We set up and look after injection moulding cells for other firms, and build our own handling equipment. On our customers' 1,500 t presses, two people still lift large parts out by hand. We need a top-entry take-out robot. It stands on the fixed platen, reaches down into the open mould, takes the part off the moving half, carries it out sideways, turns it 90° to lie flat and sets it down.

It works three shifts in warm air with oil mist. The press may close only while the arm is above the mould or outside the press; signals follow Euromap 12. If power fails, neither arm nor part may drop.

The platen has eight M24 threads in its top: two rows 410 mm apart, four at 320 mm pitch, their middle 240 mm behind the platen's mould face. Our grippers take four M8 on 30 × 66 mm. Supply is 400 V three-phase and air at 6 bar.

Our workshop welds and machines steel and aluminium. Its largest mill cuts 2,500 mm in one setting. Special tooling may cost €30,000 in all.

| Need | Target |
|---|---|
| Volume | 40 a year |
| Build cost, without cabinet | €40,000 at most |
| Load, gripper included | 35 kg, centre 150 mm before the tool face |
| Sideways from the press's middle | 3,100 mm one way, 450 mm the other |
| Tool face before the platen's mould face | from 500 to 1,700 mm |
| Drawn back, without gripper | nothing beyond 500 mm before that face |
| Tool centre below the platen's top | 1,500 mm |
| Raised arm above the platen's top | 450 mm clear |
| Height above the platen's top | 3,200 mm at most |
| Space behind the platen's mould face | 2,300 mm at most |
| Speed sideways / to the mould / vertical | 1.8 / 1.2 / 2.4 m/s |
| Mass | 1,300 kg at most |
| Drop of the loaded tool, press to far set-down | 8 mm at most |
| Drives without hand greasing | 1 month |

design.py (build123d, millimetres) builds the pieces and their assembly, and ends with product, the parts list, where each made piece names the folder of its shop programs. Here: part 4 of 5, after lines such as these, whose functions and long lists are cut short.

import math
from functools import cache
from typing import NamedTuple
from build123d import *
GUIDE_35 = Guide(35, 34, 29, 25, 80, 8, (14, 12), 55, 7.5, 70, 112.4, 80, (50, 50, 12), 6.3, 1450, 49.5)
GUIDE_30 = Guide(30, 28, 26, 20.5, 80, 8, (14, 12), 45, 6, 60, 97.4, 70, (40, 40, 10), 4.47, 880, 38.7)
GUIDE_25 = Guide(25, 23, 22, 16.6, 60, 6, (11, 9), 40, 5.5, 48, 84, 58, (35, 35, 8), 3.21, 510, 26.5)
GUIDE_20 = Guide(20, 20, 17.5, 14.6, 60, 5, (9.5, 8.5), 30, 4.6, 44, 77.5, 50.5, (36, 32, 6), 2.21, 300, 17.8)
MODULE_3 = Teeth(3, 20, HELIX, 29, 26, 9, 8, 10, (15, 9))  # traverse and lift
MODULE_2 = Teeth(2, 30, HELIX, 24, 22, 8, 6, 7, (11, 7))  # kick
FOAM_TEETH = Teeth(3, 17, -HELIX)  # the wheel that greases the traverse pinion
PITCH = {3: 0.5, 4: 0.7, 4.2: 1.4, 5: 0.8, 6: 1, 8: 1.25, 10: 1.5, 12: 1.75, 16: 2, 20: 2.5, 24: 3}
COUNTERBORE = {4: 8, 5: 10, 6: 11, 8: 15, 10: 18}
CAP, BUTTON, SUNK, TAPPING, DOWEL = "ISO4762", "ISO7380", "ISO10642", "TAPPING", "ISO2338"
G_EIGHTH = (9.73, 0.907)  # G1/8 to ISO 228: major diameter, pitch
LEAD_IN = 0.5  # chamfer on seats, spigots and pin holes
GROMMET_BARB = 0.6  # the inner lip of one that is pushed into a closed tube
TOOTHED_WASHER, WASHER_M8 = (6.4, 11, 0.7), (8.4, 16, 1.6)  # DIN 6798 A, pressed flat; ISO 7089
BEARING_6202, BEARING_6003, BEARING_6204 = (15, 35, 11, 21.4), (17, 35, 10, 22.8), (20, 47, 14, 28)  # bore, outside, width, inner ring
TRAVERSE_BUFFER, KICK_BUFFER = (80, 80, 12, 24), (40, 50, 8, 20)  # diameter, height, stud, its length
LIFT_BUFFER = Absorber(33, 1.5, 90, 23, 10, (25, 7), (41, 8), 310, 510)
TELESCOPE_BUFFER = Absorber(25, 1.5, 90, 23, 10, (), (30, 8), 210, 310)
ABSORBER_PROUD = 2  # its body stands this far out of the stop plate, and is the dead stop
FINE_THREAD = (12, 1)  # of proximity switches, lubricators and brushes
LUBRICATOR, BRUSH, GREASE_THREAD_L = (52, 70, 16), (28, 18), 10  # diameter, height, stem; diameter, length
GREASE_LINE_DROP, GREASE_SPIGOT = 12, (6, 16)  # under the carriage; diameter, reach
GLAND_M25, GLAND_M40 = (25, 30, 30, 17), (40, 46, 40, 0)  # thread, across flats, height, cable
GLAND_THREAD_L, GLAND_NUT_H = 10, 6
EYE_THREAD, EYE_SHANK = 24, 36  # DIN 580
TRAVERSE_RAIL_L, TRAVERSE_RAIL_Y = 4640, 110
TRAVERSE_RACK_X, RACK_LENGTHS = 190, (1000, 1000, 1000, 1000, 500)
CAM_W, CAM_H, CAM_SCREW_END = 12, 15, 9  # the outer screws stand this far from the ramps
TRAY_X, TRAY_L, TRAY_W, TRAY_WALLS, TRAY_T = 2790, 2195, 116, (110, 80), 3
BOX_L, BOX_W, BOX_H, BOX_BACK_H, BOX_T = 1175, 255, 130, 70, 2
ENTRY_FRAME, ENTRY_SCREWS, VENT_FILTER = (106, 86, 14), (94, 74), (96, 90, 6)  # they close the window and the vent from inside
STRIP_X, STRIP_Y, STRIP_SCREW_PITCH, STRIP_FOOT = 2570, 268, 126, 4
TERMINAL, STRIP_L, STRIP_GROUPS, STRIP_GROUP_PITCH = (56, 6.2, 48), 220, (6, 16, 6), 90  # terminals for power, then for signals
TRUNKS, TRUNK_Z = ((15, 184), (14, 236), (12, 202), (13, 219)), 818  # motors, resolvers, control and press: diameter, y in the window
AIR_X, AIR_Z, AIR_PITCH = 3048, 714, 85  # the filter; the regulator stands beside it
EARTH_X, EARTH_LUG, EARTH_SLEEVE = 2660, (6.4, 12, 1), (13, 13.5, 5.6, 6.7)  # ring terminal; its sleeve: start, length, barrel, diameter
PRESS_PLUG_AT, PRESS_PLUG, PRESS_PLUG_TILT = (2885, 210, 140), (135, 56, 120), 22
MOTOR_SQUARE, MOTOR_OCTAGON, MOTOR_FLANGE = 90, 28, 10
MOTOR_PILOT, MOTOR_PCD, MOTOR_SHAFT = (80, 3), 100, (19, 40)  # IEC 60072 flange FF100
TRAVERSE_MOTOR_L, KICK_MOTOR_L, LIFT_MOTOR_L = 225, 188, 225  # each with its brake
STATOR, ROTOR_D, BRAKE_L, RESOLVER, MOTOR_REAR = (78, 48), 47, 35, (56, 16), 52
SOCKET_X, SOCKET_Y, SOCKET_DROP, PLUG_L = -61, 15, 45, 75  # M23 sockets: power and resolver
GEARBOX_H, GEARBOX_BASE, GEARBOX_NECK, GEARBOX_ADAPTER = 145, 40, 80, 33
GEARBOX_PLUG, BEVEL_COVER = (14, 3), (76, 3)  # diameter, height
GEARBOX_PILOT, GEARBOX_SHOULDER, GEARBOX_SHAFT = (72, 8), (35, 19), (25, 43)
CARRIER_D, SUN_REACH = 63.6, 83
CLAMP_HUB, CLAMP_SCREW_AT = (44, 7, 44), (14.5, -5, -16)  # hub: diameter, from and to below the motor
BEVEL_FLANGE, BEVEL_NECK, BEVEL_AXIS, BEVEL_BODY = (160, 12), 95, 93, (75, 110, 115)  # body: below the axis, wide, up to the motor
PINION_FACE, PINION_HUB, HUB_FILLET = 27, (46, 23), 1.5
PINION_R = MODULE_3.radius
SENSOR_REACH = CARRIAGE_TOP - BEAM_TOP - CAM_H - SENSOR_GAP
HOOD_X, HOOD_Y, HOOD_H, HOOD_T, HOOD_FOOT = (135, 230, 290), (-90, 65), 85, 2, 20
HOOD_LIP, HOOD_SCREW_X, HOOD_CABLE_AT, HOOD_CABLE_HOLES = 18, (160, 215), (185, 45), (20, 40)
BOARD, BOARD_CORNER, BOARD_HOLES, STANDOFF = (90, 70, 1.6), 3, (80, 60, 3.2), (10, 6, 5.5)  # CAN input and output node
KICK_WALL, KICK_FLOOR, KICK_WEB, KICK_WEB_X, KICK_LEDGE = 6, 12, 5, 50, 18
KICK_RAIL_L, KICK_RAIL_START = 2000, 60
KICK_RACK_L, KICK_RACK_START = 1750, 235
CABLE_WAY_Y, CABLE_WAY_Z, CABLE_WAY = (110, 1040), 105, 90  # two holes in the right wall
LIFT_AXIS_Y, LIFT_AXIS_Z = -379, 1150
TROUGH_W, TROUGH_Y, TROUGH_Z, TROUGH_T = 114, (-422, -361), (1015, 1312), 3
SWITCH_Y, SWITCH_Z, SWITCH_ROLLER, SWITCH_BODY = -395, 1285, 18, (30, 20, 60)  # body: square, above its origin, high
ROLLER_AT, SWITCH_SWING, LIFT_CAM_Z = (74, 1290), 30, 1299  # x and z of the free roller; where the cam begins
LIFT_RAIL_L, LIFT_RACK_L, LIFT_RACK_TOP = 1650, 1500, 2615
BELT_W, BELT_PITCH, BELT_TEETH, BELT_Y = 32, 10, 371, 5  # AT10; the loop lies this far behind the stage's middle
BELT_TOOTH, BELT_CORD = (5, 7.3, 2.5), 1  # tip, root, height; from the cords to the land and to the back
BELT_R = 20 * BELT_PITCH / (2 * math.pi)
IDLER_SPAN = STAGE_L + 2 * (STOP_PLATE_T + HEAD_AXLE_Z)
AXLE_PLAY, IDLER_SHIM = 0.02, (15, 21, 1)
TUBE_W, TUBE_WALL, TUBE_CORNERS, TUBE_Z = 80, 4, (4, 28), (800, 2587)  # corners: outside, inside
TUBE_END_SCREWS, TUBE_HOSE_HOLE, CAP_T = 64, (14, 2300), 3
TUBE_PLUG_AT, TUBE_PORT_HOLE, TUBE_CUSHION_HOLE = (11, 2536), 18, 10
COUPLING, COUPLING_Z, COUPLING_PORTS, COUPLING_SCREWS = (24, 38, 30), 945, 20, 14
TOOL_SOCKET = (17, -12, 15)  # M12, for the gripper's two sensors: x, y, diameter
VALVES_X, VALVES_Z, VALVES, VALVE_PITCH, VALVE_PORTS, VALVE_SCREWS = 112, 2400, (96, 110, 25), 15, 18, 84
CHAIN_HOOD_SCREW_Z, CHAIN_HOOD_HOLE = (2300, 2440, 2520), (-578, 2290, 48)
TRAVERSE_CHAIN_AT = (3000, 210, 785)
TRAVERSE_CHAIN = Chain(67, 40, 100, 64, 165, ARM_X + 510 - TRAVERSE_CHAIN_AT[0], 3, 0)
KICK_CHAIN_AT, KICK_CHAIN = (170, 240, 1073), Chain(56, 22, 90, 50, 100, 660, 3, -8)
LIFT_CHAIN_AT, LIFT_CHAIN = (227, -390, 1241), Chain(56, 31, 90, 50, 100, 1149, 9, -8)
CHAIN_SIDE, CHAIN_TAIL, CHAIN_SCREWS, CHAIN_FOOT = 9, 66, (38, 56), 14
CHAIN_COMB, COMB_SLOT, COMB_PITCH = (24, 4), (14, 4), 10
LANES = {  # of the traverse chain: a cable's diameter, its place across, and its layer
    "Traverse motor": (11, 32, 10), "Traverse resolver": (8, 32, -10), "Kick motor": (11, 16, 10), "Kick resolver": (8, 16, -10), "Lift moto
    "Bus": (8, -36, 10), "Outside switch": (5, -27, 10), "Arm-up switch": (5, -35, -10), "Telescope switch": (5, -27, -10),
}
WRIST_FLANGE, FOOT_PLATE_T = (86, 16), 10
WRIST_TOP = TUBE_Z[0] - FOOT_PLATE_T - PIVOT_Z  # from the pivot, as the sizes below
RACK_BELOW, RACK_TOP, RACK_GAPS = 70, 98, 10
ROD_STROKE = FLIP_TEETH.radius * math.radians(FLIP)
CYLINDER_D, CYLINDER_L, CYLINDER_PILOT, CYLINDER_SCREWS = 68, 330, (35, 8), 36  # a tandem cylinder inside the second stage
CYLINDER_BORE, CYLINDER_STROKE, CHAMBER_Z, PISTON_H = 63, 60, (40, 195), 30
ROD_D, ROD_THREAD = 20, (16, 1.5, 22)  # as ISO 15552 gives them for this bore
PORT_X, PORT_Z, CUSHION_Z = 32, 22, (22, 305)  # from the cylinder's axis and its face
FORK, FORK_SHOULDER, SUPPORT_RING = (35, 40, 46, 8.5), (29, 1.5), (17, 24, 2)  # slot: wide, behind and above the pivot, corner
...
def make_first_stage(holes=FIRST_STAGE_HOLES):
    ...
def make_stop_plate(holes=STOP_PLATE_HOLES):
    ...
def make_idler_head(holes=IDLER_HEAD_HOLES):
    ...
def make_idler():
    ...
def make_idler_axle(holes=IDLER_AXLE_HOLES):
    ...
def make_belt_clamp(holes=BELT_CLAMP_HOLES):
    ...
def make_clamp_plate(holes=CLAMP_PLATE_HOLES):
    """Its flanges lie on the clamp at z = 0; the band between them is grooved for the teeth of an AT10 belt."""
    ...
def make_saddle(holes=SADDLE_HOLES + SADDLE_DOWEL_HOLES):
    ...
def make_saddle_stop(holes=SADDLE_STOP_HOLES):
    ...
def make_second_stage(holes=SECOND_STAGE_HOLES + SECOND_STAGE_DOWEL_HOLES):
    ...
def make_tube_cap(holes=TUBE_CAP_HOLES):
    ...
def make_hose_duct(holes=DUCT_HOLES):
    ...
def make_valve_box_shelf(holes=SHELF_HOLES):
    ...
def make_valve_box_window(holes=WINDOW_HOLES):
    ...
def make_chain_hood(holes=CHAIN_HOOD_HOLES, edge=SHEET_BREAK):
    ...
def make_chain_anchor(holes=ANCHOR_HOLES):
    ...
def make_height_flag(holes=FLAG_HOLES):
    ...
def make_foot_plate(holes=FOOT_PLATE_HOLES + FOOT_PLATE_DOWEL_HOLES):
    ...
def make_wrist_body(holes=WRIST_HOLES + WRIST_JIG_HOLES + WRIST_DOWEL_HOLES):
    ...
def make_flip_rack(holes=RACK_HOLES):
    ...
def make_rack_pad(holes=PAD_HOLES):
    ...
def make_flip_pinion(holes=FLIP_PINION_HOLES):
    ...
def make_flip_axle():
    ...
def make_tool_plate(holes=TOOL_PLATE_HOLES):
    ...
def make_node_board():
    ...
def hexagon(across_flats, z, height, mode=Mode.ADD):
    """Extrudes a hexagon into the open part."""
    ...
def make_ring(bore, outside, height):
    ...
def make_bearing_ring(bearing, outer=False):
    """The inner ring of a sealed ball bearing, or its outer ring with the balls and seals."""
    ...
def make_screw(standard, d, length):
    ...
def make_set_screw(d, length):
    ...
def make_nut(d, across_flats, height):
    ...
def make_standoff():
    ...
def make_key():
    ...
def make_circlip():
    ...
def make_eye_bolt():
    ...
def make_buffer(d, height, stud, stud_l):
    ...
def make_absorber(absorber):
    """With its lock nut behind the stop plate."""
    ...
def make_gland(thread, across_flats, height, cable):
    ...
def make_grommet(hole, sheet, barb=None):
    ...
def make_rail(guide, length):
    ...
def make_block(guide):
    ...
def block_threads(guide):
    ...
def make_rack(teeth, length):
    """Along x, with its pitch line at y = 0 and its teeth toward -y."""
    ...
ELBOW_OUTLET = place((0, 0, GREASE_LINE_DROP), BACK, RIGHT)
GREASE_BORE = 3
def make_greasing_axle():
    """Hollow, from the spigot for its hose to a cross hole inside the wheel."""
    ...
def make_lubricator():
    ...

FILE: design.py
def make_grease_elbow():
    r, top = FINE_THREAD[0] / 2, GREASE_LINE_DROP + GREASE_SPIGOT[0]
    with BuildPart() as elbow:
        turned([(0, -GREASE_THREAD_L), (r, -GREASE_THREAD_L), (r, 0), (r + 2, 0), (r + 2, top, 1), (0, top)])
        with Locations(ELBOW_OUTLET):
            Cylinder(GREASE_SPIGOT[0] / 2, GREASE_SPIGOT[1], align=ON_FACE)
            Cylinder(GREASE_BORE / 2, GREASE_SPIGOT[1], align=ON_FACE, mode=Mode.SUBTRACT)
        with Locations((0, 0, -GREASE_THREAD_L)):
            Cylinder(GREASE_BORE * 0.7, GREASE_THREAD_L + GREASE_LINE_DROP + GREASE_BORE, align=ON_FACE, mode=Mode.SUBTRACT)
    return elbow.part


LIFT_BRUSH_REACH = HOUSING_FRONT - (LIFT_AXIS_Y - PINION_R + MODULE_3.module)


def make_brush(reach):
    """A grease brush: on a pipe with a male thread, or, if it reaches no further than its head, with a socket."""
    (d, length), r, bore = BRUSH, FINE_THREAD[0] / 2, GREASE_BORE / 2
    head = [(d / 2, reach - length, 2), (d / 2, reach), (bore, reach)]
    pipe, socket = [(bore, -GREASE_THREAD_L), (r, -GREASE_THREAD_L), (r, reach - length)], [(bore, GREASE_THREAD_L + 1), (r, GREASE_THREAD_L + 1), (r, 0)]
    with BuildPart() as brush:
        turned((pipe if reach > length else socket) + head)
    return brush.part


def make_greasing_wheel():
    with BuildPart() as wheel:
        add(helical_gear(FOAM_TEETH, PINION_FACE - 0.4))
        Cylinder(6.05, PINION_FACE, mode=Mode.SUBTRACT)
    return wheel.part


def motor_square(z, height, corner):
    """Extrudes the square of the motor's frame, with its corners cut, into the open part."""
    with BuildSketch(Plane.XY.offset(z)) as section:
        Rectangle(MOTOR_SQUARE, MOTOR_SQUARE)
        chamfer(section.vertices(), corner)
    extrude(section.sketch, height)


def make_motor(length):
    """Its case: flange, octagonal body, rear cap and two sockets, with the rooms of stator, bearings and resolver."""
    rear, (_, seat, seat_w, _) = length - MOTOR_REAR, BEARING_6204
    stator, seat, shoulder, resolver = STATOR[0] / 2, seat / 2, seat / 2 - 3, RESOLVER[0] / 2
    with BuildPart() as motor:
        motor_square(0, MOTOR_FLANGE, 4)
        motor_square(MOTOR_FLANGE, rear - MOTOR_FLANGE, MOTOR_OCTAGON)
        motor_square(rear + 1.5, MOTOR_REAR - 1.5, MOTOR_OCTAGON)
        chamfer(motor.edges().group_by(Axis.Z)[-1], 4)
        turned([(0, -MOTOR_PILOT[1]), (MOTOR_PILOT[0] / 2 - LEAD_IN, -MOTOR_PILOT[1]), (MOTOR_PILOT[0] / 2, LEAD_IN - MOTOR_PILOT[1]), (MOTOR_PILOT[0] / 2, 1), (42, 1), (42, rear + 2), (0, rear + 2)])
        turned([(0, -MOTOR_PILOT[1]), (10.2, -MOTOR_PILOT[1]), (10.2, 1), (seat, 1), (seat, 1 + seat_w), (shoulder, 1 + seat_w), (shoulder, 18), (stator, 18), (stator, rear), (shoulder, rear), (shoulder, rear + 3),
                (seat, rear + 3), (seat, rear + 3 + seat_w), (shoulder, rear + 3 + seat_w), (shoulder, length - 28), (resolver, length - 28), (resolver, length - 5), (0, length - 5)], Mode.SUBTRACT)
        with Locations(*grid([SOCKET_X], spread(2 * SOCKET_Y), [length - SOCKET_DROP])):
            Cylinder(11.5, 10, align=UNDER_FACE)
            with Locations((4, 0, 0)):
                Box(34, 26, 26, align=ON_FACE)
        drill(MOTOR_SCREWS.clear())
    return motor.part


def stator_span(length):
    return 18, length - MOTOR_REAR - BRAKE_L - 3


def make_stator(length):
    """Laminations, with the end windings at both ends."""
    (low, high), outer, inner = stator_span(length), STATOR[0] / 2, STATOR[1] / 2
    with BuildPart() as stator:
        turned([(inner + 2, low, 3), (outer - 3, low, 3), (outer - 3, low + 12), (outer, low + 12), (outer, high - 12), (outer - 3, high - 12), (outer - 3, high, 3), (inner + 2, high, 3),
                (inner + 2, high - 12), (inner, high - 12), (inner, low + 12), (inner + 2, low + 12)])
    return stator.part


def make_rotor(length):
    (low, high), (shaft, reach), journal = stator_span(length), MOTOR_SHAFT, BEARING_6204[0] / 2 - AXLE_PLAY
    with BuildPart() as rotor:
        turned([(0, -reach), (shaft / 2 - LEAD_IN, -reach), (shaft / 2, LEAD_IN - reach), (shaft / 2, -MOTOR_PILOT[1]), (journal, -MOTOR_PILOT[1]), (journal, low + 12), (ROTOR_D / 2, low + 12),
                (ROTOR_D / 2, high - 12), (journal, high - 12), (journal, length - 8), (0, length - 8)])
    return rotor.part


def make_motor_plug():
    with BuildPart() as plug:
        turned([(0, -10), (11.5, -10), (11.5, 0), (13.5, 0), (13.5, -16), (12, -17), (12, -42), (8, -PLUG_L), (0, -PLUG_L)])
    return plug.part


def input_room(motor):
    """Cuts the room of the input hub into the open gearbox, under the motor's place."""
    pilot, hub = MOTOR_PILOT[0] / 2, CLAMP_HUB[0] / 2 + 2
    with BuildPart() as room:
        turned([(0, 0), (pilot + LEAD_IN, 0), (pilot, -LEAD_IN), (pilot, -MOTOR_PILOT[1] - 1), (hub, -MOTOR_PILOT[1] - 1), (hub, -CLAMP_HUB[2] - 2), (7.1, -CLAMP_HUB[2] - 2), (7.1, -SUN_REACH - 2), (0, -SUN_REACH - 2)])
    add(motor * room.part, mode=Mode.SUBTRACT)
    drill([*MOTOR_SCREWS.on(motor).tapped(), *CLAMP_SCREW.on(motor).clear(MOTOR_SQUARE, -MOTOR_SQUARE, d=COUNTERBORE[5])])


def output_room(carrier):
    """Adds the pilot to the open gearbox, and cuts the room of its output shaft and carrier."""
    pilot, shaft, room = GEARBOX_PILOT[0] / 2 - AXLE_PLAY, GEARBOX_SHOULDER[0] / 2 + 0.05, CARRIER_D / 2 + 0.5
    turned([(0, 0), (pilot, 0), (pilot, 1 - GEARBOX_PILOT[1]), (pilot - 1, -GEARBOX_PILOT[1]), (0, -GEARBOX_PILOT[1])])
    turned([(0, -GEARBOX_PILOT[1]), (shaft, -GEARBOX_PILOT[1]), (shaft, carrier[0] - 0.1), (room, carrier[0] - 0.1), (room, carrier[1] + 0.1), (0, carrier[1] + 0.1)], Mode.SUBTRACT)


PLANET_CARRIER, BEVEL_WHEEL = (GEARBOX_BASE, GEARBOX_H - SUN_REACH - 0.2), (BEVEL_AXIS - 25, BEVEL_AXIS + 25)
GEARBOX_FACE_THREADS = flange_screws(10, 0, 0, UP).tapped()


def make_gearbox():
    with BuildPart() as gearbox:
        motor_square(0, GEARBOX_BASE, 4)
        Cylinder(GEARBOX_NECK / 2, GEARBOX_H, align=ON_FACE)
        motor_square(GEARBOX_H - GEARBOX_ADAPTER, GEARBOX_ADAPTER, 4)
        with Locations(place((MOTOR_SQUARE / 2, 0, GEARBOX_BASE / 2), BACK, RIGHT)):  # the filler plug
            Cylinder(GEARBOX_PLUG[0] / 2, GEARBOX_PLUG[1], align=ON_FACE)
            Cylinder(GEARBOX_PLUG[0] / 5, GEARBOX_PLUG[1], align=ON_FACE, mode=Mode.SUBTRACT)
        output_room(PLANET_CARRIER)
        input_room(Pos(0, 0, GEARBOX_H))
        drill(GEARBOX_FACE_THREADS)
    return gearbox.part


def make_bevel_gearbox():
    below, wide, above = BEVEL_BODY
    rim, neck, half = BEVEL_FLANGE[0] / 2, BEVEL_NECK / 2, MOTOR_SQUARE / 2
    with BuildPart() as gearbox:
        with BuildSketch(Plane.XY.offset(BEVEL_AXIS)):
            outline([(below, -wide / 2, 45), (below, wide / 2, 45), (-30, wide / 2, 120), (14 - above, half - 2), (14 - above, 2 - half), (-30, -wide / 2, 120)])
        extrude(amount=half - 1, both=True)
        fillet([edge for face in gearbox.faces().filter_by(Plane.XY) for edge in face.edges() if edge.center().X > 15 - above], 10)
        with BuildSketch(Plane(BEVEL_INPUT)) as flange:
            Rectangle(MOTOR_SQUARE, MOTOR_SQUARE)
            chamfer(flange.vertices(), 4)
        extrude(amount=-GEARBOX_ADAPTER)
        turned([(0, 0), (rim, 0), (rim, BEVEL_FLANGE[1], 2), (neck + 12, BEVEL_FLANGE[1]), (neck - 4, BEVEL_AXIS - half - 6, 10), (neck - 4, BEVEL_AXIS), (0, BEVEL_AXIS)])
        cover, side = BEVEL_COVER[0] / 2, BEVEL_AXIS + half - 1
        turned([(0, side), (cover, side), (cover, side + BEVEL_COVER[1], 1), (0, side + BEVEL_COVER[1])])
        output_room(BEVEL_WHEEL)
        input_room(BEVEL_INPUT)
        drill(BEVEL_SCREWS.clear())
    return gearbox.part


def make_gearbox_input():
    """The clamp hub for the motor's shaft, and the first gear's stub."""
    d, top, low = CLAMP_HUB
    bore = MOTOR_SHAFT[0] / 2
    with BuildPart() as hub:
        turned([(0, -SUN_REACH), (7, -SUN_REACH), (7, -low), (d / 2, -low), (d / 2, -top), (bore + LEAD_IN, -top), (bore, -top - LEAD_IN), (bore, -MOTOR_SHAFT[1] - 1), (0, -MOTOR_SHAFT[1] - 1)])
        with Locations((0, 0, -top)):
            Box(d, 1.5, 20, align=(Align.MIN, Align.CENTER, Align.MAX), mode=Mode.SUBTRACT)
        drill([*CLAMP_SCREW.clear(sunk=d / 2), *CLAMP_SCREW.tapped(d / 2)])
    return hub.part


SHAFT_END_THREAD = WASHER_SCREW.on(WASHER_SEAT).tapped()


def make_gearbox_output(carrier):
    shaft, shoulder, step = GEARBOX_SHAFT[0] / 2 - AXLE_PLAY / 2, GEARBOX_SHOULDER[0] / 2, -GEARBOX_SHOULDER[1]
    end = step - GEARBOX_SHAFT[1]
    with BuildPart() as output:
        turned([(0, end), (shaft - 1, end), (shaft, end + 1), (shaft, step), (shoulder, step), (shoulder, carrier[0]), (CARRIER_D / 2, carrier[0]), (CARRIER_D / 2, carrier[1]), (0, carrier[1])])
        add(KEY_SEAT * make_key(), mode=Mode.SUBTRACT)
        drill(SHAFT_END_THREAD)
    return output.part


def chain_threads(chain):
    return [*chain_screws(chain, 0, SIDES, 0).tapped(CHAIN_SIDE + chain.boss), *chain_foot_screws(chain, 0, 0).tapped(CHAIN_FOOT - 2)]


def bracket_fittings(chain):
    """Adds an end bracket's feet and its strain-relief comb to the open part, and cuts its threads."""
    inside, length = chain.width - 2 * CHAIN_SIDE, CHAIN_TAIL - CHAIN_SCREWS[0] + CHAIN_FOOT / 2
    with Locations(*grid([-CHAIN_TAIL], spread(chain.width - CHAIN_FOOT), [-chain.height / 2])):
        Box(length, CHAIN_FOOT, CHAIN_FOOT, align=(Align.MIN, Align.CENTER, Align.MIN))
    with BuildSketch(Plane.XY.offset(chain.comb)) as comb, Locations((-CHAIN_TAIL, 0)):
        Rectangle(CHAIN_COMB[0], inside, align=(Align.MIN, Align.CENTER))
        with GridLocations(1, COMB_PITCH, 1, inside // COMB_PITCH):
            Rectangle(*COMB_SLOT, align=(Align.MIN, Align.CENTER), mode=Mode.SUBTRACT)
    extrude(comb.sketch, CHAIN_COMB[1] / 2, both=True)
    drill(chain_threads(chain))


def chain_layers(*layers):
    """Extrudes sketches across the chain into the open part: each from a y, by an amount."""
    add([solid for sketch, y, amount in layers for solid in extrude(Plane.XZ.offset(-y) * sketch.sketch, amount, BACK, mode=Mode.PRIVATE).solids()])


def make_chain(chain):
    """Two bands of side links with a hub at each pivot, joined by an inner and an outer bar on each link; with the fixed end's bracket."""
    r, h, half, length = chain.radius, chain.height, chain.width / 2, chain.pitch * chain.links
    loop = (length - math.pi * r + chain.lead) / 2

    def station(s):
        swung = min(max((s - loop) / r, 0), math.pi)
        x = min(s, loop) + r * math.sin(swung) - max(s - loop - math.pi * r, 0)
        return Location((x, r - r * math.cos(swung)), math.degrees(swung))

    pivots, middles = ([station(s) for s in row(first, chain.pitch, count)] for first, count in ((0, chain.links + 1), (chain.pitch / 2, chain.links)))
    with BuildSketch() as band:
        for reach, mode in ((r + h / 2, Mode.ADD), (r - h / 2, Mode.SUBTRACT)):
            outline([(-CHAIN_TAIL, r - reach), (loop, r - reach), (loop, r + reach), (-CHAIN_TAIL, r + reach)], mode)
            with Locations((loop, r)):
                Circle(reach, mode=mode)
        with Locations((chain.lead, r)):
            Rectangle(length, 2 * r, align=(Align.MAX, Align.MIN), mode=Mode.SUBTRACT)
        with Locations(pivots[-1]):
            Circle(0.45 * h)
        with Locations(*pivots[:-1]), GridLocations(1, h, 1, 2):  # the gaps that let the links swing
            Rectangle(h / 7, h / 7, rotation=45, mode=Mode.SUBTRACT)
    with BuildSketch() as hubs, Locations(*pivots):
        Circle(0.38 * h)
        Circle(0.12 * h, mode=Mode.SUBTRACT)
    with BuildSketch() as bars, Locations(*middles), GridLocations(1, h - 8, 1, 2):
        Rectangle(0.4 * chain.pitch, 5)
    with BuildSketch() as boss:
        outline([(-CHAIN_TAIL, -10), (-0.42 * h, -10), (-0.42 * h, 10), (-CHAIN_TAIL, 10)])
    with BuildPart() as links:
        layers = [(bars, CHAIN_SIDE - half, 2 * (half - CHAIN_SIDE))]
        for side in SIDES:
            layers += [(band, side * (half - 3), -side * (CHAIN_SIDE - 3)), (hubs, side * half, -side * 3), (boss, side * (half + chain.boss), -side * (chain.boss + 3))]
        chain_layers(*layers)
        bracket_fittings(chain)
    return links.part


def make_chain_end(chain):
    """The moving end's bracket, whose pins sit in the last link's hubs."""
    h, half = chain.height, chain.width / 2
    with BuildSketch() as cheek_plate:
        outline([(-CHAIN_TAIL, -0.3 * h), (0, -0.3 * h), (0, 0.3 * h), (-CHAIN_TAIL, 0.3 * h)])
        Circle(0.38 * h)
    with BuildSketch() as pin:
        Circle(0.12 * h - 0.05)
    with BuildSketch() as side_link:
        outline([(-CHAIN_TAIL, -h / 2), (-0.48 * h, -h / 2), (-0.48 * h, h / 2), (-CHAIN_TAIL, h / 2)])
    with BuildSketch() as bars, Locations((0.3 * chain.pitch - CHAIN_TAIL, 0)), GridLocations(1, h - 8, 1, 2):
        Rectangle(0.4 * chain.pitch, 5)
    with BuildPart() as bracket:
        layers = [(bars, CHAIN_SIDE - half, 2 * (half - CHAIN_SIDE))]
        for side in SIDES:
            layers += [(cheek_plate, side * half, side * chain.boss), (pin, side * half, -side * 2.5), (side_link, side * half, -side * CHAIN_SIDE)]
        chain_layers(*layers)
        bracket_fittings(chain)
    return bracket.part


def make_belt():
    """An AT10 belt round both idlers, with the lower one's axis on x; its ends meet in a clamp."""
    def along(s, depth):
        run, bend = IDLER_SPAN, math.pi * BELT_R
        side, s = (1, s) if s < run + bend else (-1, s - run - bend)
        swung = max(s - run, 0) / BELT_R
        y, z = (BELT_R - depth) * math.cos(swung), min(s, run) + (BELT_R - depth) * math.sin(swung)
        return (y, z) if side > 0 else (-y, run - z)

    tip, root, height = BELT_TOOTH
    tooth = ((-root / 2, BELT_CORD), (-tip / 2, BELT_CORD + height), (tip / 2, BELT_CORD + height), (root / 2, BELT_CORD))
    with BuildPart() as belt:
        with BuildSketch(Plane.YZ.offset(-BELT_W / 2)):
            with Locations((0, IDLER_SPAN / 2)):
                SlotCenterToCenter(IDLER_SPAN, 2 * (BELT_R + BELT_CORD), rotation=90)
            outline([along((s + u) % (BELT_PITCH * BELT_TEETH), depth) for s in row(BELT_PITCH / 2, BELT_PITCH, BELT_TEETH) for u, depth in tooth], Mode.SUBTRACT)
        extrude(amount=BELT_W)
    return belt.part


def make_sensor(d, reach):
    """A proximity switch with its lock nut; the sensing face lies at z = -reach."""
    with BuildPart() as sensor:
        turned([(0, -reach), (d / 2, -reach), (d / 2, 1.6 * d), (d / 3, 2 * d), (0, 2 * d)])
        hexagon(1.5 * d - 1, 0, d / 3)
    return sensor.part


def make_flip_stop():
    """A hardened stop screw with its lock nut."""
    d, _, screwed_in = FLIP_STOP
    with BuildPart() as stop:
        turned([(0, -screwed_in), (d / 2, -screwed_in), (d / 2, FLIP_STOP_OUT - LEAD_IN), (d / 2 - LEAD_IN, FLIP_STOP_OUT), (0, FLIP_STOP_OUT)])
        hexagon(13, 0, 4)
    return stop.part


def air_port(mouth):
    return Drilling(mouth, G_EIGHTH[0], 8, "tapped", True, G_EIGHTH[1])


CYLINDER_THREADS = [*CYLINDER_BOLTS.tapped(), *map(air_port, CYLINDER_MOUTHS)]


def make_flip_cylinder():
    """Its mounting face lies at z = 0; it has two chambers, one above the other, and a cushion screw at each end."""
    r, bore, rod, pilot = CYLINDER_D / 2, CYLINDER_BORE / 2, ROD_D / 2 + 0.05, (CYLINDER_PILOT[0] - AXLE_PLAY) / 2
    (first, second), room, nose = CHAMBER_Z, CYLINDER_STROKE + PISTON_H, -CYLINDER_PILOT[1]
    with BuildPart() as cylinder:
        turned([(rod, nose), (pilot - LEAD_IN, nose), (pilot, nose + LEAD_IN), (pilot, 0), (r, 0), (r, CYLINDER_L - 1), (r - 1, CYLINDER_L), (0, CYLINDER_L), (0, second + room),
                (bore, second + room), (bore, second), (rod, second), (rod, first + room), (bore, first + room), (bore, first), (rod, first)])
        with Locations(CYLINDER_MOUTHS[1]):
            Cylinder(TUBE_PORT_HOLE / 2, r - PORT_X, align=ON_FACE, mode=Mode.SUBTRACT)
        drill([*CYLINDER_THREADS, *drillings(grid([0], [r], CUSHION_Z), FRONT, 6, 3)])
    return cylinder.part


def make_flip_cylinder_rod():
    """With both pistons; the shoulder behind its thread lies at z = 0."""
    (thread, _, thread_l), r, piston = ROD_THREAD, ROD_D / 2, CYLINDER_BORE / 2 - 0.05
    first, second = (WRIST_TOP + FOOT_PLATE_T - RACK_TOP + z + round((CYLINDER_STROKE - ROD_STROKE) / 2, 1) for z in CHAMBER_Z)
    with BuildPart() as rod:
        turned([(0, -thread_l), (thread / 2, -thread_l), (thread / 2, 0), (r, 0), (r, first), (piston, first), (piston, first + PISTON_H), (r, first + PISTON_H),
                (r, second), (piston, second), (piston, second + PISTON_H), (0, second + PISTON_H)])
    return rod.part


LEVER_PIVOT = place((-SWITCH_BODY[0] / 2, 0, SWITCH_BODY[1] + 6), RIGHT, BACK)


def make_arm_up_switch():
    """Its origin lies on the mounting face, below its head."""
    square, above, high = SWITCH_BODY
    with BuildPart() as switch:
        with Locations((-square / 2, 0, above)):
            Box(square, square, high, align=ON_FACE)
            fillet(switch.edges().filter_by(Axis.Z), 3)
            Cylinder(7, high + 14, align=ON_FACE)
            Box(square - 8, 8.4, 14, align=ON_FACE, mode=Mode.SUBTRACT)
        with Locations(LEVER_PIVOT):
            Cylinder(2, square - 2)
        drill(SWITCH_SCREWS.tapped())
    return switch.part


def make_arm_up_lever():
    """The switch's lever with its roller, free, as it stands while the arm is up; it trails the cam that comes down on it."""
    roller, pivot = (ROLLER_AT[0] - CHEEK_OUT[1], ROLLER_AT[1] - SWITCH_Z), (LEVER_PIVOT.position.X, LEVER_PIVOT.position.Z)
    with BuildPart() as lever:
        with BuildSketch(Plane.XZ):
            SlotCenterPoint(((roller[0] + pivot[0]) / 2, (roller[1] + pivot[1]) / 2), pivot, 8)
            with Locations(pivot):
                Circle(2.05, mode=Mode.SUBTRACT)
        extrude(amount=4, both=True)
        with BuildSketch(Plane.XZ), Locations(roller):
            Circle(SWITCH_ROLLER / 2)
        extrude(amount=CAM_W / 2, both=True)
    return lever.part


def make_fitting(elbow=False):
    """A push-in fitting, G1/8; the elbow has a throttle screw, and its mouth toward +x."""
    with BuildPart() as fitting:
        turned([(0, -FITTING_THREAD_L), (G_EIGHTH[0] / 2, -FITTING_THREAD_L), (G_EIGHTH[0] / 2, 0), (5.9, 0), (5.9, FITTING_H - 1), (4.5, FITTING_H - 1), (4.5, FITTING_H + 8 * elbow), (0, FITTING_H + 8 * elbow)])
        hexagon(13, 0, 5)
        with Locations((0, 0, -FITTING_THREAD_L)):
            Cylinder(2.5, FITTING_THREAD_L + (ELBOW[0] if elbow else FITTING_H), align=ON_FACE, mode=Mode.SUBTRACT)
        if elbow:
            with Locations(place((0, 0, ELBOW[0]), BACK, RIGHT)):
                Cylinder(5.5, ELBOW[1], align=ON_FACE)
                Cylinder(3, ELBOW[1], align=ON_FACE, mode=Mode.SUBTRACT)
    return fitting.part


COUPLING_THREADS, VALVE_THREADS = ([air_port(mouth) for mouth in mouths] for mouths in (COUPLING_MOUTHS, VALVE_MOUTHS))


def make_tool_coupling():
    with BuildPart() as coupling:
        Box(*COUPLING)
        fillet(coupling.edges().filter_by(Axis.Z).group_by(Axis.X)[-1], 5)
        with Locations(TOOL_SOCKET[:2]):
            Cylinder(TOOL_SOCKET[2] / 2, COUPLING[2])
        drill(drillings([(*TOOL_SOCKET[:2], -COUPLING[2] / 2)], UP, FINE_THREAD[0], COUPLING[2] / 3))
        drill([*COUPLING_THREADS, *COUPLING_BOLTS.clear(sunk=COUPLING[0] - COUPLING_BOLTS.grip), *drillings(grid([0], spread(COUPLING_PORTS), [COUPLING[2] / 2]), DOWN, 5, COUPLING[2])])
    return coupling.part


def make_valve_terminal():
    """A manifold with five slices for its valves and ejector, and their five coils."""
    with BuildPart() as terminal:
        Box(*VALVES, align=ON_FACE)
        with Locations(*grid(spread(VALVE_PITCH, 5), [-12], [VALVES[2]])):
            Box(VALVE_PITCH - 1, 70, 28, align=ON_FACE)
            with Locations((0, 50, 0)):
                Box(VALVE_PITCH - 2, 30, 36, align=ON_FACE)
        drill([*VALVE_THREADS, *VALVE_BOLTS.clear()])
    return terminal.part


AIR_UNIT_DEPTH, AIR_INLET, AIR_OUTLET = 60, -70, 150
AIR_UNIT_THREADS = into("Air unit", "Air unit screw").tapped()


def make_air_unit():
    """Shut-off sleeve, filter with bowl and drain, and regulator with knob and gauge; its back lies at y = 0."""
    middle = -AIR_UNIT_DEPTH / 2
    with BuildPart() as unit:
        with Locations((0, middle, 0)):
            Box(70, AIR_UNIT_DEPTH, 52)
            with Locations((AIR_PITCH, 0, 0)):
                Box(62, AIR_UNIT_DEPTH, 40)
        chamfer(unit.edges().filter_by(Axis.Z), 8)
        for x, corners in ((0, [(28, 0), (28, -45), (23, -48), (23, -142, 12), (9, -142), (8, -176, 4), (0, -176)]), (AIR_PITCH, [(26, 0), (26, -42), (21, -46), (21, -100, 4), (0, -100)])):
            with BuildPart(mode=Mode.PRIVATE) as bowl:
                turned([(0, 0), *corners])
            add(Pos(x, middle, 0) * bowl.part)
        with Locations(place((AIR_INLET, middle, 0), BACK, RIGHT)):
            Cylinder(10, AIR_OUTLET - AIR_INLET, align=ON_FACE)
            with Locations((0, 0, 8)):
                Cylinder(15, 22, align=ON_FACE)
        with Locations(place((AIR_PITCH, middle, 0), RIGHT, FRONT)):
            Cylinder(6, 40, align=ON_FACE)
            with Locations((0, 0, 36)):
                Cylinder(20, 16, align=ON_FACE)
        drill(AIR_UNIT_THREADS)
    return unit.part


POWER_TERMINALS, *SIGNAL_GROUPS = ([middle + y for y in spread(TERMINAL[1], count)] for middle, count in zip(spread(STRIP_GROUP_PITCH, 3), STRIP_GROUPS))
SIGNAL_TERMINALS = [y for terminals in SIGNAL_GROUPS for y in terminals]


def make_terminal_strip():
    """A rail with its terminals, a partition beside those for power, and a bar that clamps the cables' shields."""
    bar_x, bar = TERMINAL[0] / 2 + 16, 10
    with BuildPart() as strip:
        Box(35, STRIP_L, STRIP_FOOT, align=ON_FACE)
        with Locations(*grid([0], POWER_TERMINALS + SIGNAL_TERMINALS, [STRIP_FOOT])):
            Box(TERMINAL[0], TERMINAL[1] - 0.4, TERMINAL[2], align=ON_FACE)
        with Locations((0, POWER_TERMINALS[-1] + TERMINAL[1] * 0.7, STRIP_FOOT)):
            Box(TERMINAL[0] + bar, 2, TERMINAL[2] + bar, align=ON_FACE)
        with Locations(*grid([0], spread(STRIP_L - bar), [0])):
            Box(bar_x, bar, STRIP_FOOT, align=(Align.MIN, Align.CENTER, Align.MIN))
        with Locations((bar_x, 0, 0)):
            Box(bar, STRIP_L, STRIP_FOOT + bar, align=ON_FACE)
        drill(STRIP_SCREWS.clear(STRIP_FOOT))
    return strip.part


def make_entry_frame():
    """A split frame whose rubber inserts seal and grip each cable."""
    cables = [*((d, TRAVERSE_CHAIN_AT[1] + lane, TRAVERSE_CHAIN_AT[2] + layer) for d, lane, layer in LANES.values()), *((d, y, TRUNK_Z) for d, y in TRUNKS)]
    ways = [Drilling(at("Entry frame").inverse() * facing((TRAY_X - BOX_T, y, z), LEFT), d, ENTRY_FRAME[2]) for d, y, z in cables]
    return bored_plate(ENTRY_FRAME, ways + ENTRY_FRAME_SCREWS.tapped(ENTRY_FRAME[2]), corner=3)


def make_vent_filter():
    return bored_plate(VENT_FILTER, [])


def make_earth_lug():
    (bore, ring, t), (start, length, barrel, sleeve) = EARTH_LUG, EARTH_SLEEVE
    with BuildPart() as lug:
        with BuildSketch():
            Circle(ring / 2)
            Rectangle(start + t, barrel - t, align=(Align.MIN, Align.CENTER))
            Circle(bore / 2, mode=Mode.SUBTRACT)
        extrude(amount=t)
        with BuildSketch(Plane.YZ.offset(start)), Locations((0, barrel / 2)):
            Circle(sleeve / 2)
            Circle(barrel / 2 - t, mode=Mode.SUBTRACT)
        extrude(amount=length)
    return lug.part


def make_press_plug():
    """The 32-pole Euromap 12 plug, latched into its housing."""
    w, depth, h = PRESS_PLUG
    with BuildPart() as plug:
        Box(w, depth, h)
        fillet(plug.edges().filter_by(Axis.Z), 6)
        Box(w + 8, depth + 6, 14)
        with Locations((0, 0, h / 2)):
            Cylinder(14, 22, align=ON_FACE)
        with Locations(*grid([0], spread(depth), spread(h / 2))):
            Cylinder(14, 12, rotation=(90, 0, 0))
    return plug.part

def copies(name, piece):
    return [where * piece for where in PLACES[name]]


def screw_copies(name):
    return copies(name, make_screw(*SCREWS[name][:3]))


if __name__ == "__main__":
    gearbox, gearbox_input, planet_output, motor_plug = make_gearbox(), make_gearbox_input(), make_gearbox_output(PLANET_CARRIER), make_motor_plug()
    motor_bearing, resolver = make_ring(*BEARING_6204[:3]), make_ring(BEARING_6204[0] + 1, *RESOLVER)
    fitting, standoff, brake = make_fitting(), make_standoff(), make_ring(BEARING_6204[0] + 1, STATOR[0], BRAKE_L)
    assembly = Compound(children=[
        at("Platen adapter") * make_platen_adapter(),  # Platen adapter-1
        at("Riser foot") * make_riser_foot(),  # Riser foot-1
        *copies("Riser wall", make_riser_wall()),  # Riser wall
        *copies("Riser end", make_riser_end()),  # Riser end
        *copies("Riser rib", make_riser_rib()),  # Riser rib
        at("Riser flange") * make_riser_flange(),  # Riser flange-1
        *copies("Riser pad", make_riser_pad()),  # Riser pad
        *copies("Nut bar", make_nut_bar()),  # Nut bar
        at("Traverse beam") * make_traverse_beam(),  # Traverse beam-1
        *copies("Rail seat", make_rail_seat()),  # Rail seat
        *copies("Rack seat", make_rack_seat()),  # Rack seat
        *copies("Traverse rail", make_rail(GUIDE_35, TRAVERSE_RAIL_L)),  # Traverse rail
        *copies("Traverse rack", make_rack(MODULE_3, RACK_LENGTHS[0])),  # Traverse rack
        at("Traverse rack end") * make_rack(MODULE_3, RACK_LENGTHS[-1]),  # Traverse rack end-1
        *copies("End cover", make_end_cover()),  # End cover
        *copies("Blanking gland", make_gland(*GLAND_M40)),  # Blanking gland
        *copies("Blanking gland nut", make_nut(GLAND_M40[0], GLAND_M40[1] + 2, GLAND_NUT_H)),  # Blanking gland nut
        *copies("Stop base", make_stop_base()),  # Stop base
        *copies("Stop lug", make_stop_lug()),  # Stop lug
        *copies("Eye bolt", make_eye_bolt()),  # Eye bolt
        *copies("Traverse buffer", make_buffer(*TRAVERSE_BUFFER)),  # Traverse buffer
        *copies("Switch cam", make_switch_cam()),  # Switch cam
        at("Mould cam") * make_mould_cam(),  # Mould cam-1
        at("Outside cam") * make_outside_cam(),  # Outside cam-1
        at("Lift cam") * make_lift_cam(),  # Lift cam-1
        at("Chain tray") * make_chain_tray(),  # Chain tray-1
        at("Terminal box") * make_terminal_box(),  # Terminal box-1
        at("Terminal box lid") * make_terminal_box_lid(),  # Terminal box lid-1
        at("Terminal strip") * make_terminal_strip(),  # Terminal strip-1
        at("Entry frame") * make_entry_frame(),  # Entry frame-1
        at("Vent filter") * make_vent_filter(),  # Vent filter-1
        *copies("Terminal strip nut", make_nut(6, 10, 5.2)),  # Terminal strip nut
        at("Toothed washer") * make_ring(*TOOTHED_WASHER),  # Toothed washer-1
        at("Earth lug") * make_earth_lug(),  # Earth lug-1
        *copies("Cable gland", make_gland(*GLAND_M25)),  # Cable gland
        *copies("Cable gland nut", make_nut(GLAND_M25[0], GLAND_M25[1] + 2, GLAND_NUT_H)),  # Cable gland nut
        at("Air unit") * make_air_unit(),  # Air unit-1
        at("Air bracket") * make_air_bracket(),  # Air bracket-1
        at("Press plug") * make_press_plug(),  # Press plug-1
        at("Traverse gearbox") * gearbox,  # Traverse gearbox-1
        at("Traverse gearbox output") * planet_output,  # Traverse gearbox output-1
        at("Traverse gearbox input") * gearbox_input,  # Traverse gearbox input-1
        at("Traverse motor") * make_motor(TRAVERSE_MOTOR_L),  # Traverse motor-1
        at("Traverse stator") * make_stator(TRAVERSE_MOTOR_L),  # Traverse stator-1
        at("Traverse rotor") * make_rotor(TRAVERSE_MOTOR_L),  # Traverse rotor-1
        *copies("Traverse motor bearing", motor_bearing),  # Traverse motor bearing
        at("Traverse resolver") * resolver,  # Traverse resolver-1
        *copies("Traverse motor plug", motor_plug),  # Traverse motor plug
        at("Traverse brake") * brake,  # Traverse brake-1
        at("Kick gearbox") * gearbox,  # Kick gearbox-1
        at("Kick gearbox output") * planet_output,  # Kick gearbox output-1
        at("Kick gearbox input") * gearbox_input,  # Kick gearbox input-1
        at("Kick motor") * make_motor(KICK_MOTOR_L),  # Kick motor-1
        at("Kick stator") * make_stator(KICK_MOTOR_L),  # Kick stator-1
        at("Kick rotor") * make_rotor(KICK_MOTOR_L),  # Kick rotor-1
        *copies("Kick motor bearing", motor_bearing),  # Kick motor bearing
        at("Kick resolver") * resolver,  # Kick resolver-1
        *copies("Kick motor plug", motor_plug),  # Kick motor plug
        at("Kick brake") * brake,  # Kick brake-1
        at("Lift gearbox") * make_bevel_gearbox(),  # Lift gearbox-1
        at("Lift gearbox output") * make_gearbox_output(BEVEL_WHEEL),  # Lift gearbox output-1
        at("Lift gearbox input") * gearbox_input,  # Lift gearbox input-1
        at("Lift motor") * make_motor(LIFT_MOTOR_L),  # Lift motor-1
        at("Lift stator") * make_stator(LIFT_MOTOR_L),  # Lift stator-1
        at("Lift rotor") * make_rotor(LIFT_MOTOR_L),  # Lift rotor-1
        *copies("Lift motor bearing", motor_bearing),  # Lift motor bearing
        at("Lift resolver") * resolver,  # Lift resolver-1
        *copies("Lift motor plug", motor_plug),  # Lift motor plug
        at("Lift brake") * brake,  # Lift brake-1
        *copies("Pinion", make_pinion()),  # Pinion
        at("Kick pinion") * make_kick_pinion(),  # Kick pinion-1
        *copies("Pinion key", make_key()),  # Pinion key
        *copies("End washer", make_end_washer()),  # End washer
        at("Traverse chain") * make_chain(TRAVERSE_CHAIN),  # Traverse chain-1
        at("Kick chain") * make_chain(KICK_CHAIN),  # Kick chain-1
        at("Lift chain") * make_chain(LIFT_CHAIN),  # Lift chain-1
        at("Traverse chain end") * make_chain_end(TRAVERSE_CHAIN),  # Traverse chain end-1
        at("Kick chain end") * make_chain_end(KICK_CHAIN),  # Kick chain end-1
        at("Lift chain end") * make_chain_end(LIFT_CHAIN),  # Lift chain end-1
        at("Carriage plate") * make_carriage_plate(),  # Carriage plate-1
        *copies("Traverse block", make_block(GUIDE_35)),  # Traverse block
        *copies("Kick block", make_block(GUIDE_30)),  # Kick block
        at("Greasing axle") * make_greasing_axle(),  # Greasing axle-1
        at("Greasing wheel") * make_greasing_wheel(),  # Greasing wheel-1
        *copies("Lubricator", make_lubricator()),  # Lubricator
        at("Grease elbow") * make_grease_elbow(),  # Grease elbow-1
        at("Kick brush") * make_brush(BRUSH[1]),  # Kick brush-1
        at("Lift brush") * make_brush(LIFT_BRUSH_REACH),  # Lift brush-1
        *copies("Striker", make_striker()),  # Striker
        at("Drive post") * make_drive_post(),  # Drive post-1
        at("Drive plate") * make_drive_plate(),  # Drive plate-1
        *copies("Drive plate washer", make_ring(*WASHER_M8)),  # Drive plate washer
        at("Buffer post") * make_buffer_post(),  # Buffer post-1
        *copies("Kick buffer", make_buffer(*KICK_BUFFER)),  # Kick buffer
        *copies("Proximity switch", make_sensor(12, SENSOR_REACH)),  # Proximity switch
        at("Outside switch") * make_sensor(12, SENSOR_REACH),  # Outside switch-1
        *copies("Sensor angle", make_sensor_angle()),  # Sensor angle
        at("Chain arm") * make_chain_arm(),  # Chain arm-1
        at("Kick tray") * make_kick_tray(),  # Kick tray-1
        at("Carriage hood") * make_carriage_hood(),  # Carriage hood-1
        at("Switch grommet") * make_grommet(HOOD_CABLE_HOLES[0], HOOD_T),  # Switch grommet-1
        at("Bus grommet") * make_grommet(HOOD_CABLE_HOLES[1], HOOD_T),  # Bus grommet-1
        *copies("Node board", make_node_board()),  # Node board
        *copies("Carriage standoff", standoff),  # Carriage standoff
        *copies("Head standoff", standoff),  # Head standoff
        at("Kick beam") * make_kick_beam(),  # Kick beam-1
        *copies("Kick rail", make_rail(GUIDE_30, KICK_RAIL_L)),  # Kick rail
        at("Kick rack") * make_rack(MODULE_2, KICK_RACK_L),  # Kick rack-1
        *copies("Kick stop", make_kick_stop()),  # Kick stop
        *copies("Beam grommet", make_grommet(CABLE_WAY, KICK_WALL)),  # Beam grommet
        at("Tail cover") * make_tail_cover(),  # Tail cover-1
        at("Chain driver") * make_chain_driver(),  # Chain driver-1
        at("Housing plate") * make_housing_plate(),  # Housing plate-1

        at("Gearbox cheek") * make_gearbox_cheek(),  # Gearbox cheek-1
        at("Trough cheek") * make_trough_cheek(),  # Trough cheek-1
        *copies("Lift block", make_block(GUIDE_25)),  # Lift block
        at("Chain trough") * make_chain_trough(),  # Chain trough-1
        at("Trough arm") * make_trough_arm(),  # Trough arm-1
        at("Trough stay") * make_trough_stay(),  # Trough stay-1
        at("Switch plate") * make_switch_plate(),  # Switch plate-1
        at("Arm-up switch") * make_arm_up_switch(),  # Arm-up switch-1
        at("Arm-up lever") * make_arm_up_lever(),  # Arm-up lever-1
        at("First stage") * make_first_stage(),  # First stage-1
        *copies("Stop plate", make_stop_plate()),  # Stop plate
        *copies("Lift rail", make_rail(GUIDE_25, LIFT_RAIL_L)),  # Lift rail
        *copies("Telescope rail", make_rail(GUIDE_20, LIFT_RAIL_L)),  # Telescope rail
        at("Lift rack") * make_rack(MODULE_3, LIFT_RACK_L),  # Lift rack-1
        *copies("Telescope buffer", make_absorber(TELESCOPE_BUFFER)),  # Telescope buffer
        *copies("Lift buffer", make_absorber(LIFT_BUFFER)),  # Lift buffer
        *copies("Idler head", make_idler_head()),  # Idler head
        *copies("Idler", make_idler()),  # Idler
        *copies("Idler axle", make_idler_axle()),  # Idler axle
        *copies("Idler bearing outer", make_bearing_ring(BEARING_6202, outer=True)),  # Idler bearing outer
        *copies("Idler bearing inner", make_bearing_ring(BEARING_6202)),  # Idler bearing inner
        *copies("Idler shim", make_ring(*IDLER_SHIM)),  # Idler shim
        at("Belt") * make_belt(),  # Belt-1
        *copies("Belt clamp", make_belt_clamp()),  # Belt clamp
        *copies("Clamp plate", make_clamp_plate()),  # Clamp plate
        *copies("Telescope block", make_block(GUIDE_20)),  # Telescope block
        at("Saddle") * make_saddle(),  # Saddle-1
        *copies("Saddle stop", make_saddle_stop()),  # Saddle stop
        at("Telescope switch") * make_sensor(12, TELESCOPE_SENSOR_REACH),  # Telescope switch-1
        at("Second stage") * make_second_stage(),  # Second stage-1
        at("Tube cap") * make_tube_cap(),  # Tube cap-1
        at("Hose grommet") * make_grommet(TUBE_HOSE_HOLE[0], TUBE_WALL, GROMMET_BARB),  # Hose grommet-1
        at("Hose duct") * make_hose_duct(),  # Hose duct-1
        at("Tool coupling") * make_tool_coupling(),  # Tool coupling-1
        *copies("Coupling fitting", fitting),  # Coupling fitting
        *copies("Valve box shelf", make_valve_box_shelf()),  # Valve box shelf
        at("Valve box window") * make_valve_box_window(),  # Valve box window-1
        at("Valve terminal") * make_valve_terminal(),  # Valve terminal-1
        *copies("Valve fitting", fitting),  # Valve fitting
        at("Supply fitting") * fitting,  # Supply fitting-1
        at("Chain hood") * make_chain_hood(),  # Chain hood-1
        at("Head grommet") * make_grommet(CHAIN_HOOD_HOLE[2], TROUGH_T),  # Head grommet-1
        at("Chain anchor") * make_chain_anchor(),  # Chain anchor-1
        at("Height flag") * make_height_flag(),  # Height flag-1
        at("Wrist body") * make_wrist_body(),  # Wrist body-1
        at("Foot plate") * make_foot_plate(),  # Foot plate-1
        at("Flip cylinder") * make_flip_cylinder(),  # Flip cylinder-1
        at("Flip cylinder rod") * make_flip_cylinder_rod(),  # Flip cylinder rod-1
        at("Barrel fitting") * fitting,  # Barrel fitting-1
        at("Flip rack") * make_flip_rack(),  # Flip rack-1
        at("Rack pad") * make_rack_pad(),  # Rack pad-1
        at("Flip pinion") * make_flip_pinion(),  # Flip pinion-1
        at("Flip axle") * make_flip_axle(),  # Flip axle-1
        *copies("Flip bearing outer", make_bearing_ring(BEARING_6003, outer=True)),  # Flip bearing outer
        *copies("Flip bearing inner", make_bearing_ring(BEARING_6003)),  # Flip bearing inner
        *copies("Support ring", make_ring(*SUPPORT_RING)),  # Support ring
        at("Circlip") * make_circlip(),  # Circlip-1
        at("Pinion set screw") * make_set_screw(*SET_SCREW),  # Pinion set screw-1
        at("Tool plate") * make_tool_plate(),  # Tool plate-1
        *copies("Flip stop", make_flip_stop()),  # Flip stop
        *copies("Flip switch", make_sensor(8, WRIST_SENSOR_REACH)),  # Flip switch
        at("Throttle elbow") * make_fitting(elbow=True),  # Throttle elbow-1
        *screw_copies("Foot bolt"),  # Foot bolt
        *screw_copies("Beam bolt"),  # Beam bolt
        *screw_copies("Traverse rail screw"),  # Traverse rail screw
        *screw_copies("Traverse rack screw"),  # Traverse rack screw
        *screw_copies("End cover screw"),  # End cover screw
        *screw_copies("Stop screw"),  # Stop screw
        *screw_copies("Traverse cam screw"),  # Traverse cam screw
        *screw_copies("Kick cam screw"),  # Kick cam screw
        *screw_copies("Lift cam screw"),  # Lift cam screw
        *screw_copies("Telescope cam screw"),  # Telescope cam screw
        *screw_copies("Tray screw"),  # Tray screw
        *screw_copies("Terminal box screw"),  # Terminal box screw
        *screw_copies("Lid screw"),  # Lid screw
        *screw_copies("Terminal strip screw"),  # Terminal strip screw
        *screw_copies("Entry frame screw"),  # Entry frame screw
        *screw_copies("Earth screw"),  # Earth screw
        *screw_copies("Air unit screw"),  # Air unit screw
        *screw_copies("Traverse motor screw"),  # Traverse motor screw
        *screw_copies("Traverse hub screw"),  # Traverse hub screw
        *screw_copies("Traverse pinion screw"),  # Traverse pinion screw
        *screw_copies("Kick motor screw"),  # Kick motor screw
        *screw_copies("Kick hub screw"),  # Kick hub screw
        *screw_copies("Kick pinion screw"),  # Kick pinion screw
        *screw_copies("Lift motor screw"),  # Lift motor screw
        *screw_copies("Lift hub screw"),  # Lift hub screw
        *screw_copies("Lift pinion screw"),  # Lift pinion screw
        *screw_copies("Traverse gearbox screw"),  # Traverse gearbox screw
        *screw_copies("Kick gearbox screw"),  # Kick gearbox screw
        *screw_copies("Lift gearbox screw"),  # Lift gearbox screw
        *screw_copies("Tray chain screw"),  # Tray chain screw
        *screw_copies("Arm chain screw"),  # Arm chain screw
        *screw_copies("Kick tray chain screw"),  # Kick tray chain screw
        *screw_copies("Driver chain screw"),  # Driver chain screw
        *screw_copies("Trough chain screw"),  # Trough chain screw
        *screw_copies("Hood chain screw"),  # Hood chain screw
        *screw_copies("Anchor screw"),  # Anchor screw
        *screw_copies("Traverse block screw"),  # Traverse block screw
        *screw_copies("Kick block screw"),  # Kick block screw
        *screw_copies("Traverse block pin"),  # Traverse block pin
        *screw_copies("Kick block pin"),  # Kick block pin
        *screw_copies("Striker screw"),  # Striker screw
        *screw_copies("Drive post screw"),  # Drive post screw
        *screw_copies("Drive plate screw"),  # Drive plate screw
        *screw_copies("Buffer post screw"),  # Buffer post screw
        *screw_copies("Sensor angle screw"),  # Sensor angle screw
        *screw_copies("Chain arm screw"),  # Chain arm screw
        *screw_copies("Kick tray screw"),  # Kick tray screw
        *screw_copies("Carriage hood screw"),  # Carriage hood screw
        *screw_copies("Carriage board screw"),  # Carriage board screw
        *screw_copies("Head board screw"),  # Head board screw
        *screw_copies("Kick rail screw"),  # Kick rail screw
        *screw_copies("Kick rack screw"),  # Kick rack screw
        *screw_copies("Kick stop screw"),  # Kick stop screw
        *screw_copies("Tail cover screw"),  # Tail cover screw
        *screw_copies("Chain driver screw"),  # Chain driver screw
        *screw_copies("Housing screw"),  # Housing screw
        *screw_copies("Housing dowel"),  # Housing dowel
        *screw_copies("Gearbox cheek screw"),  # Gearbox cheek screw
        *screw_copies("Gearbox cheek dowel"),  # Gearbox cheek dowel
        *screw_copies("Trough cheek screw"),  # Trough cheek screw
        *screw_copies("Trough cheek dowel"),  # Trough cheek dowel
        *screw_copies("Lift block screw"),  # Lift block screw
        *screw_copies("Lift block pin"),  # Lift block pin
        *screw_copies("Trough screw"),  # Trough screw
        *screw_copies("Switch screw"),  # Switch screw
        *screw_copies("Switch plate screw"),  # Switch plate screw
        *screw_copies("Lift rail screw"),  # Lift rail screw
        *screw_copies("Telescope rail screw"),  # Telescope rail screw
        *screw_copies("Lift rack screw"),  # Lift rack screw
        *screw_copies("Idler head screw"),  # Idler head screw
        *screw_copies("Tension screw"),  # Tension screw
        *screw_copies("Housing clamp screw"),  # Housing clamp screw
        *screw_copies("Saddle clamp screw"),  # Saddle clamp screw
        *screw_copies("Housing belt screw"),  # Housing belt screw
        *screw_copies("Saddle belt screw"),  # Saddle belt screw
        *screw_copies("Telescope block screw"),  # Telescope block screw
        *screw_copies("Telescope block pin"),  # Telescope block pin
        *screw_copies("Saddle stop screw"),  # Saddle stop screw
        *screw_copies("Second stage screw"),  # Second stage screw
        *screw_copies("Second stage dowel"),  # Second stage dowel
        *screw_copies("Tube cap screw"),  # Tube cap screw
        *screw_copies("Tube plug screw"),  # Tube plug screw
        *screw_copies("Duct screw"),  # Duct screw
        *screw_copies("Coupling screw"),  # Coupling screw
        *screw_copies("Shelf screw"),  # Shelf screw
        *screw_copies("Window screw"),  # Window screw
        *screw_copies("Valve terminal screw"),  # Valve terminal screw
        *screw_copies("Chain hood screw"),  # Chain hood screw
        *screw_copies("Flag screw"),  # Flag screw
        *screw_copies("Foot plate screw"),  # Foot plate screw
        *screw_copies("Wrist screw"),  # Wrist screw
        *screw_copies("Wrist dowel"),  # Wrist dowel
        *screw_copies("Cylinder screw"),  # Cylinder screw
        *screw_copies("Rack pad screw"),  # Rack pad screw
        *screw_copies("Tool plate screw"),  # Tool plate screw
    ])

    def every(*names):
        """The copies of these pieces; a name that ends in a number is one copy."""
        return [copy for name in names for copy in ([f"{name}-{k + 1}" for k in range(len(PLACES[name]))] if name in PLACES else [name])]

    def point(where, x=0, y=0, z=0):
        return [round(v, 2) for v in (where * Pos(x, y, z)).position]

    def way_of(where, way=UP):
        return [round(v, 4) + 0 for v in (where * Pos(*way)).position - where.position]

    # ------------------------------------------------------------ Pieces
    GREY, BLUE_GREY, BLACK = "#c4c9cc paint", "#7c86a0 paint", "#23252f paint"
    STEEL, S355, SHEET, C45 = "mild steel S235", "structural steel S355", "steel DC01", "steel C45"
    ALUMINIUM, EXTRUDED, ALUMINIUM_SHEET = "aluminium 6061-T6", "aluminium 6063-T6", "aluminium 5052-H32"
    made = [
        (STEEL, BLUE_GREY, "Platen adapter, Riser foot, Riser wall, Riser end, Riser rib, Riser flange, Riser pad"),
        (S355, GREY, "Traverse beam"),
        (STEEL, GREY, "Rail seat, Rack seat, End cover, Stop base, Stop lug, Outside cam"),
        (SHEET, GREY, "Chain tray, Terminal box, Terminal box lid, Air bracket"),
        (STEEL, "zinc steel", "Nut bar, Switch cam, Mould cam"),
        (C45, "blackened steel", "End washer, Kick stop, Saddle stop, Idler axle"),
        ("case-hardening steel 16MnCr5", "steel", "Pinion, Kick pinion"),
        ("alloy steel 42CrMo4", "blackened steel", "Flip rack, Flip pinion, Flip axle"),
        ("phosphor bronze", "bronze", "Rack pad"),
        (ALUMINIUM, BLACK, "Carriage plate, Drive post, Drive plate, Buffer post, Housing plate, Gearbox cheek, Trough cheek, Trough arm, Idler head, Saddle"),
        (ALUMINIUM, "black anodised", "Wrist body, Lift cam"),
        (ALUMINIUM, "aluminium", "Idler, Belt clamp, Clamp plate, Chain anchor, Height flag, Tool plate"),
        (EXTRUDED, GREY, "Kick beam"),
        (EXTRUDED, BLACK, "First stage, Second stage, Hose duct, Trough stay, Sensor angle"),
        (ALUMINIUM_SHEET, BLACK, "Tail cover, Tube cap, Valve box shelf, Chain hood, Chain trough, Switch plate"),
        (SHEET, BLACK, "Kick tray, Carriage hood, Chain driver"),
        (S355, BLACK, "Stop plate, Striker"),
        (STEEL, BLACK, "Foot plate"),
        (STEEL, "#69707c paint", "Chain arm"),
        ("PC", "#14151c clear", "Valve box window"),
        ("FR4", "green plastic", "Node board"),
    ]
    pieces = {name: {"folder": name.lower().replace(" ", "_"), "material": material, "finish": finish} for material, finish, names in made for name in names.split(", ")}
    pieces["Traverse beam"]["inside"] = "#1c1c1e paint"

    def buy(name, sold_as, material=None, finish=None, grams=None, threads=()):
        given = {"bought": sold_as, "material": material, "finish": finish, "grams": grams and round(grams, 1), "threads": list(threads)}
        pieces[name] = {word: value for word, value in given.items() if value}

    def female(holes):
        return [{"male": False, "d": hole.d, "pitch": hole.pitch, "from": point(hole.at), "to": point(hole.at, z=-hole.depth)} for hole in holes]

    def thread(male, d, pitch, start, end):
        return [{"male": male, "d": d, "pitch": pitch, "from": [0, 0, start], "to": [0, 0, end]}]

    for name, fastener in SCREWS.items():  # machine screws are set with medium threadlocker, except those of covers and earth
        buy(name, f"{fastener.standard} {'' if fastener.standard in (DOWEL, TAPPING) else 'M'}{fastener.d}x{fastener.length}")
    for name in ("Beam bolt", "Foot bolt"):
        pieces[name]["finish"] = "blackened steel"
    buy("Pinion set screw", "ISO4026 M6x8")
    buy("Terminal strip nut", "ISO4032 M6")
    buy("Drive plate washer", "ISO7089 M8")
    buy("Toothed washer", "toothed lock washer DIN 6798 A for M6, spring steel, zinc-plated", "spring steel", "zinc steel", 0.4)
    buy("Earth lug", "insulated copper earth lug for an M6 screw and 4 to 6 mm2 of wire", "copper, tinned", "tin", 2.1)
    for name, size in (("Idler bearing", 6202), ("Flip bearing", 6003)):
        buy(f"{name} outer", f"BEARING {size}")
        buy(f"{name} inner", f"BEARING {size}")
    buy("Idler shim", "shim ring 15 x 21 x 1, steel, DIN 988", "steel", "steel", 1.3)
    buy("Support ring", "support ring 17 x 24 x 2, steel, DIN 988", "steel", "steel", 3.5)
    buy("Circlip", "shaft circlip DIN 471 17 x 1, groove 16.2 x 1.1", "spring steel", "blackened steel", 0.8)
    pieces["Circlip"]["flexible"] = True
    buy("Pinion key", "parallel key DIN6885 A 8 x 7 x 40, steel C45", C45, "steel", 17)
    buy("Eye bolt", "eye bolt DIN580 M24, 1800 kg, steel C15E, zinc-plated", "forged steel C15E", "zinc steel", 809, thread(True, EYE_THREAD, PITCH[EYE_THREAD], 0, -EYE_SHANK))
    for name, (d, height, stud, stud_l), kind, grams in (
        ("Traverse buffer", TRAVERSE_BUFFER, "cellular polyurethane crash buffer on a steel plate, 800 J", 380), ("Kick buffer", KICK_BUFFER, "cellular polyurethane crash buffer on a steel plate, 125 J", 65),
    ):
        buy(name, f"{kind}, {d} x {height} M{stud}, one stud {stud_l} mm", "rubber", "black rubber", grams, thread(True, stud, PITCH[stud], 0, -stud_l))
    # Both stages reach their ends together, and each runs into an absorber of its own, so that the belt is spared the blow.
    for name, unit in (("Lift buffer", LIFT_BUFFER), ("Telescope buffer", TELESCOPE_BUFFER)):
        sold_as = f"self-compensating hydraulic shock absorber M{unit.thread} x {unit.pitch}, stroke {unit.stroke}, {unit.joules} J, with lock nut"
        buy(name, sold_as, "steel", "blackened steel", unit.grams, thread(True, unit.thread, unit.pitch, ABSORBER_PROUD, ABSORBER_PROUD - unit.length))
    for name, (size, *_), use, grams in (("Cable gland", GLAND_M25, "for a cable to 17 mm", 55), ("Blanking gland", GLAND_M40, "with blanking insert", 150)):
        buy(name, f"metal screw gland M{size} x 1.5, IP68, {use}", "brass", "nickel", grams, thread(True, size, 1.5, 0, -GLAND_THREAD_L))
        buy(f"{name} nut", f"brass gland locknut M{size} x 1.5", "brass", "nickel", grams / 5, thread(False, size, 1.5, 0, GLAND_NUT_H))
    for name in ("Carriage standoff", "Head standoff"):
        buy(name, "brass board pillar M3, 10 high, with a 6 mm stud", "brass", "brass", 2, thread(True, 3, 0.5, 0, -STANDOFF[1]) + thread(False, 3, 0.5, STANDOFF[0], STANDOFF[0] - STANDOFF[1]))
    for axis, guide, length in (("Traverse", GUIDE_35, TRAVERSE_RAIL_L), ("Kick", GUIDE_30, KICK_RAIL_L), ("Lift", GUIDE_25, LIFT_RAIL_L), ("Telescope", GUIDE_20, LIFT_RAIL_L)):
        sold_as = f"profile rail and carriage {guide.size}, standard, with grease nipple, {length} long, {guide.kn} kN"
        buy(f"{axis} rail", sold_as, "bearing steel", "ground steel" if guide.size > 25 else "blackened steel", guide.kg_per_m * length)
        buy(f"{axis} block", sold_as, "bearing steel", "blackened steel", guide.block_grams, female(block_threads(guide)))
    for name, teeth, length, kg_per_m in (("Traverse rack", MODULE_3, RACK_LENGTHS[0], 5.9), ("Traverse rack end", MODULE_3, RACK_LENGTHS[-1], 5.9), ("Kick rack", MODULE_2, KICK_RACK_L, 4.1), ("Lift rack", MODULE_3, LIFT_RACK_L, 5.9)):
        buy(name, f"helical gear rack module {teeth.module}, {teeth.rack_w} x {teeth.rack_w} x {length}, right hand, induction hardened, grade 6", C45, "blackened steel", kg_per_m * length)
    GREASER = "lubricating pinion module 3, 17 teeth, right hand, polyurethane foam, on its hollow M8 axle with a swivel spigot for 4 mm hose"
    buy("Greasing axle", GREASER, "steel", "zinc steel", 85, thread(True, 8, PITCH[8], 0, 14))
    buy("Greasing wheel", GREASER, "foam", "#b4541e plastic", 25)
    buy("Lubricator", "single-point lubricator, gas-driven, 60 cm3 of gear grease for 1 to 12 months, stem M12 x 1", "PA6", "#c9c4b4 plastic", 140, thread(True, *FINE_THREAD, 0, -LUBRICATOR[2]))
    buy("Grease elbow", "swivel elbow M12 x 1 for 4 mm grease hose", "brass", "nickel", 30, thread(True, *FINE_THREAD, 0, -GREASE_THREAD_L))
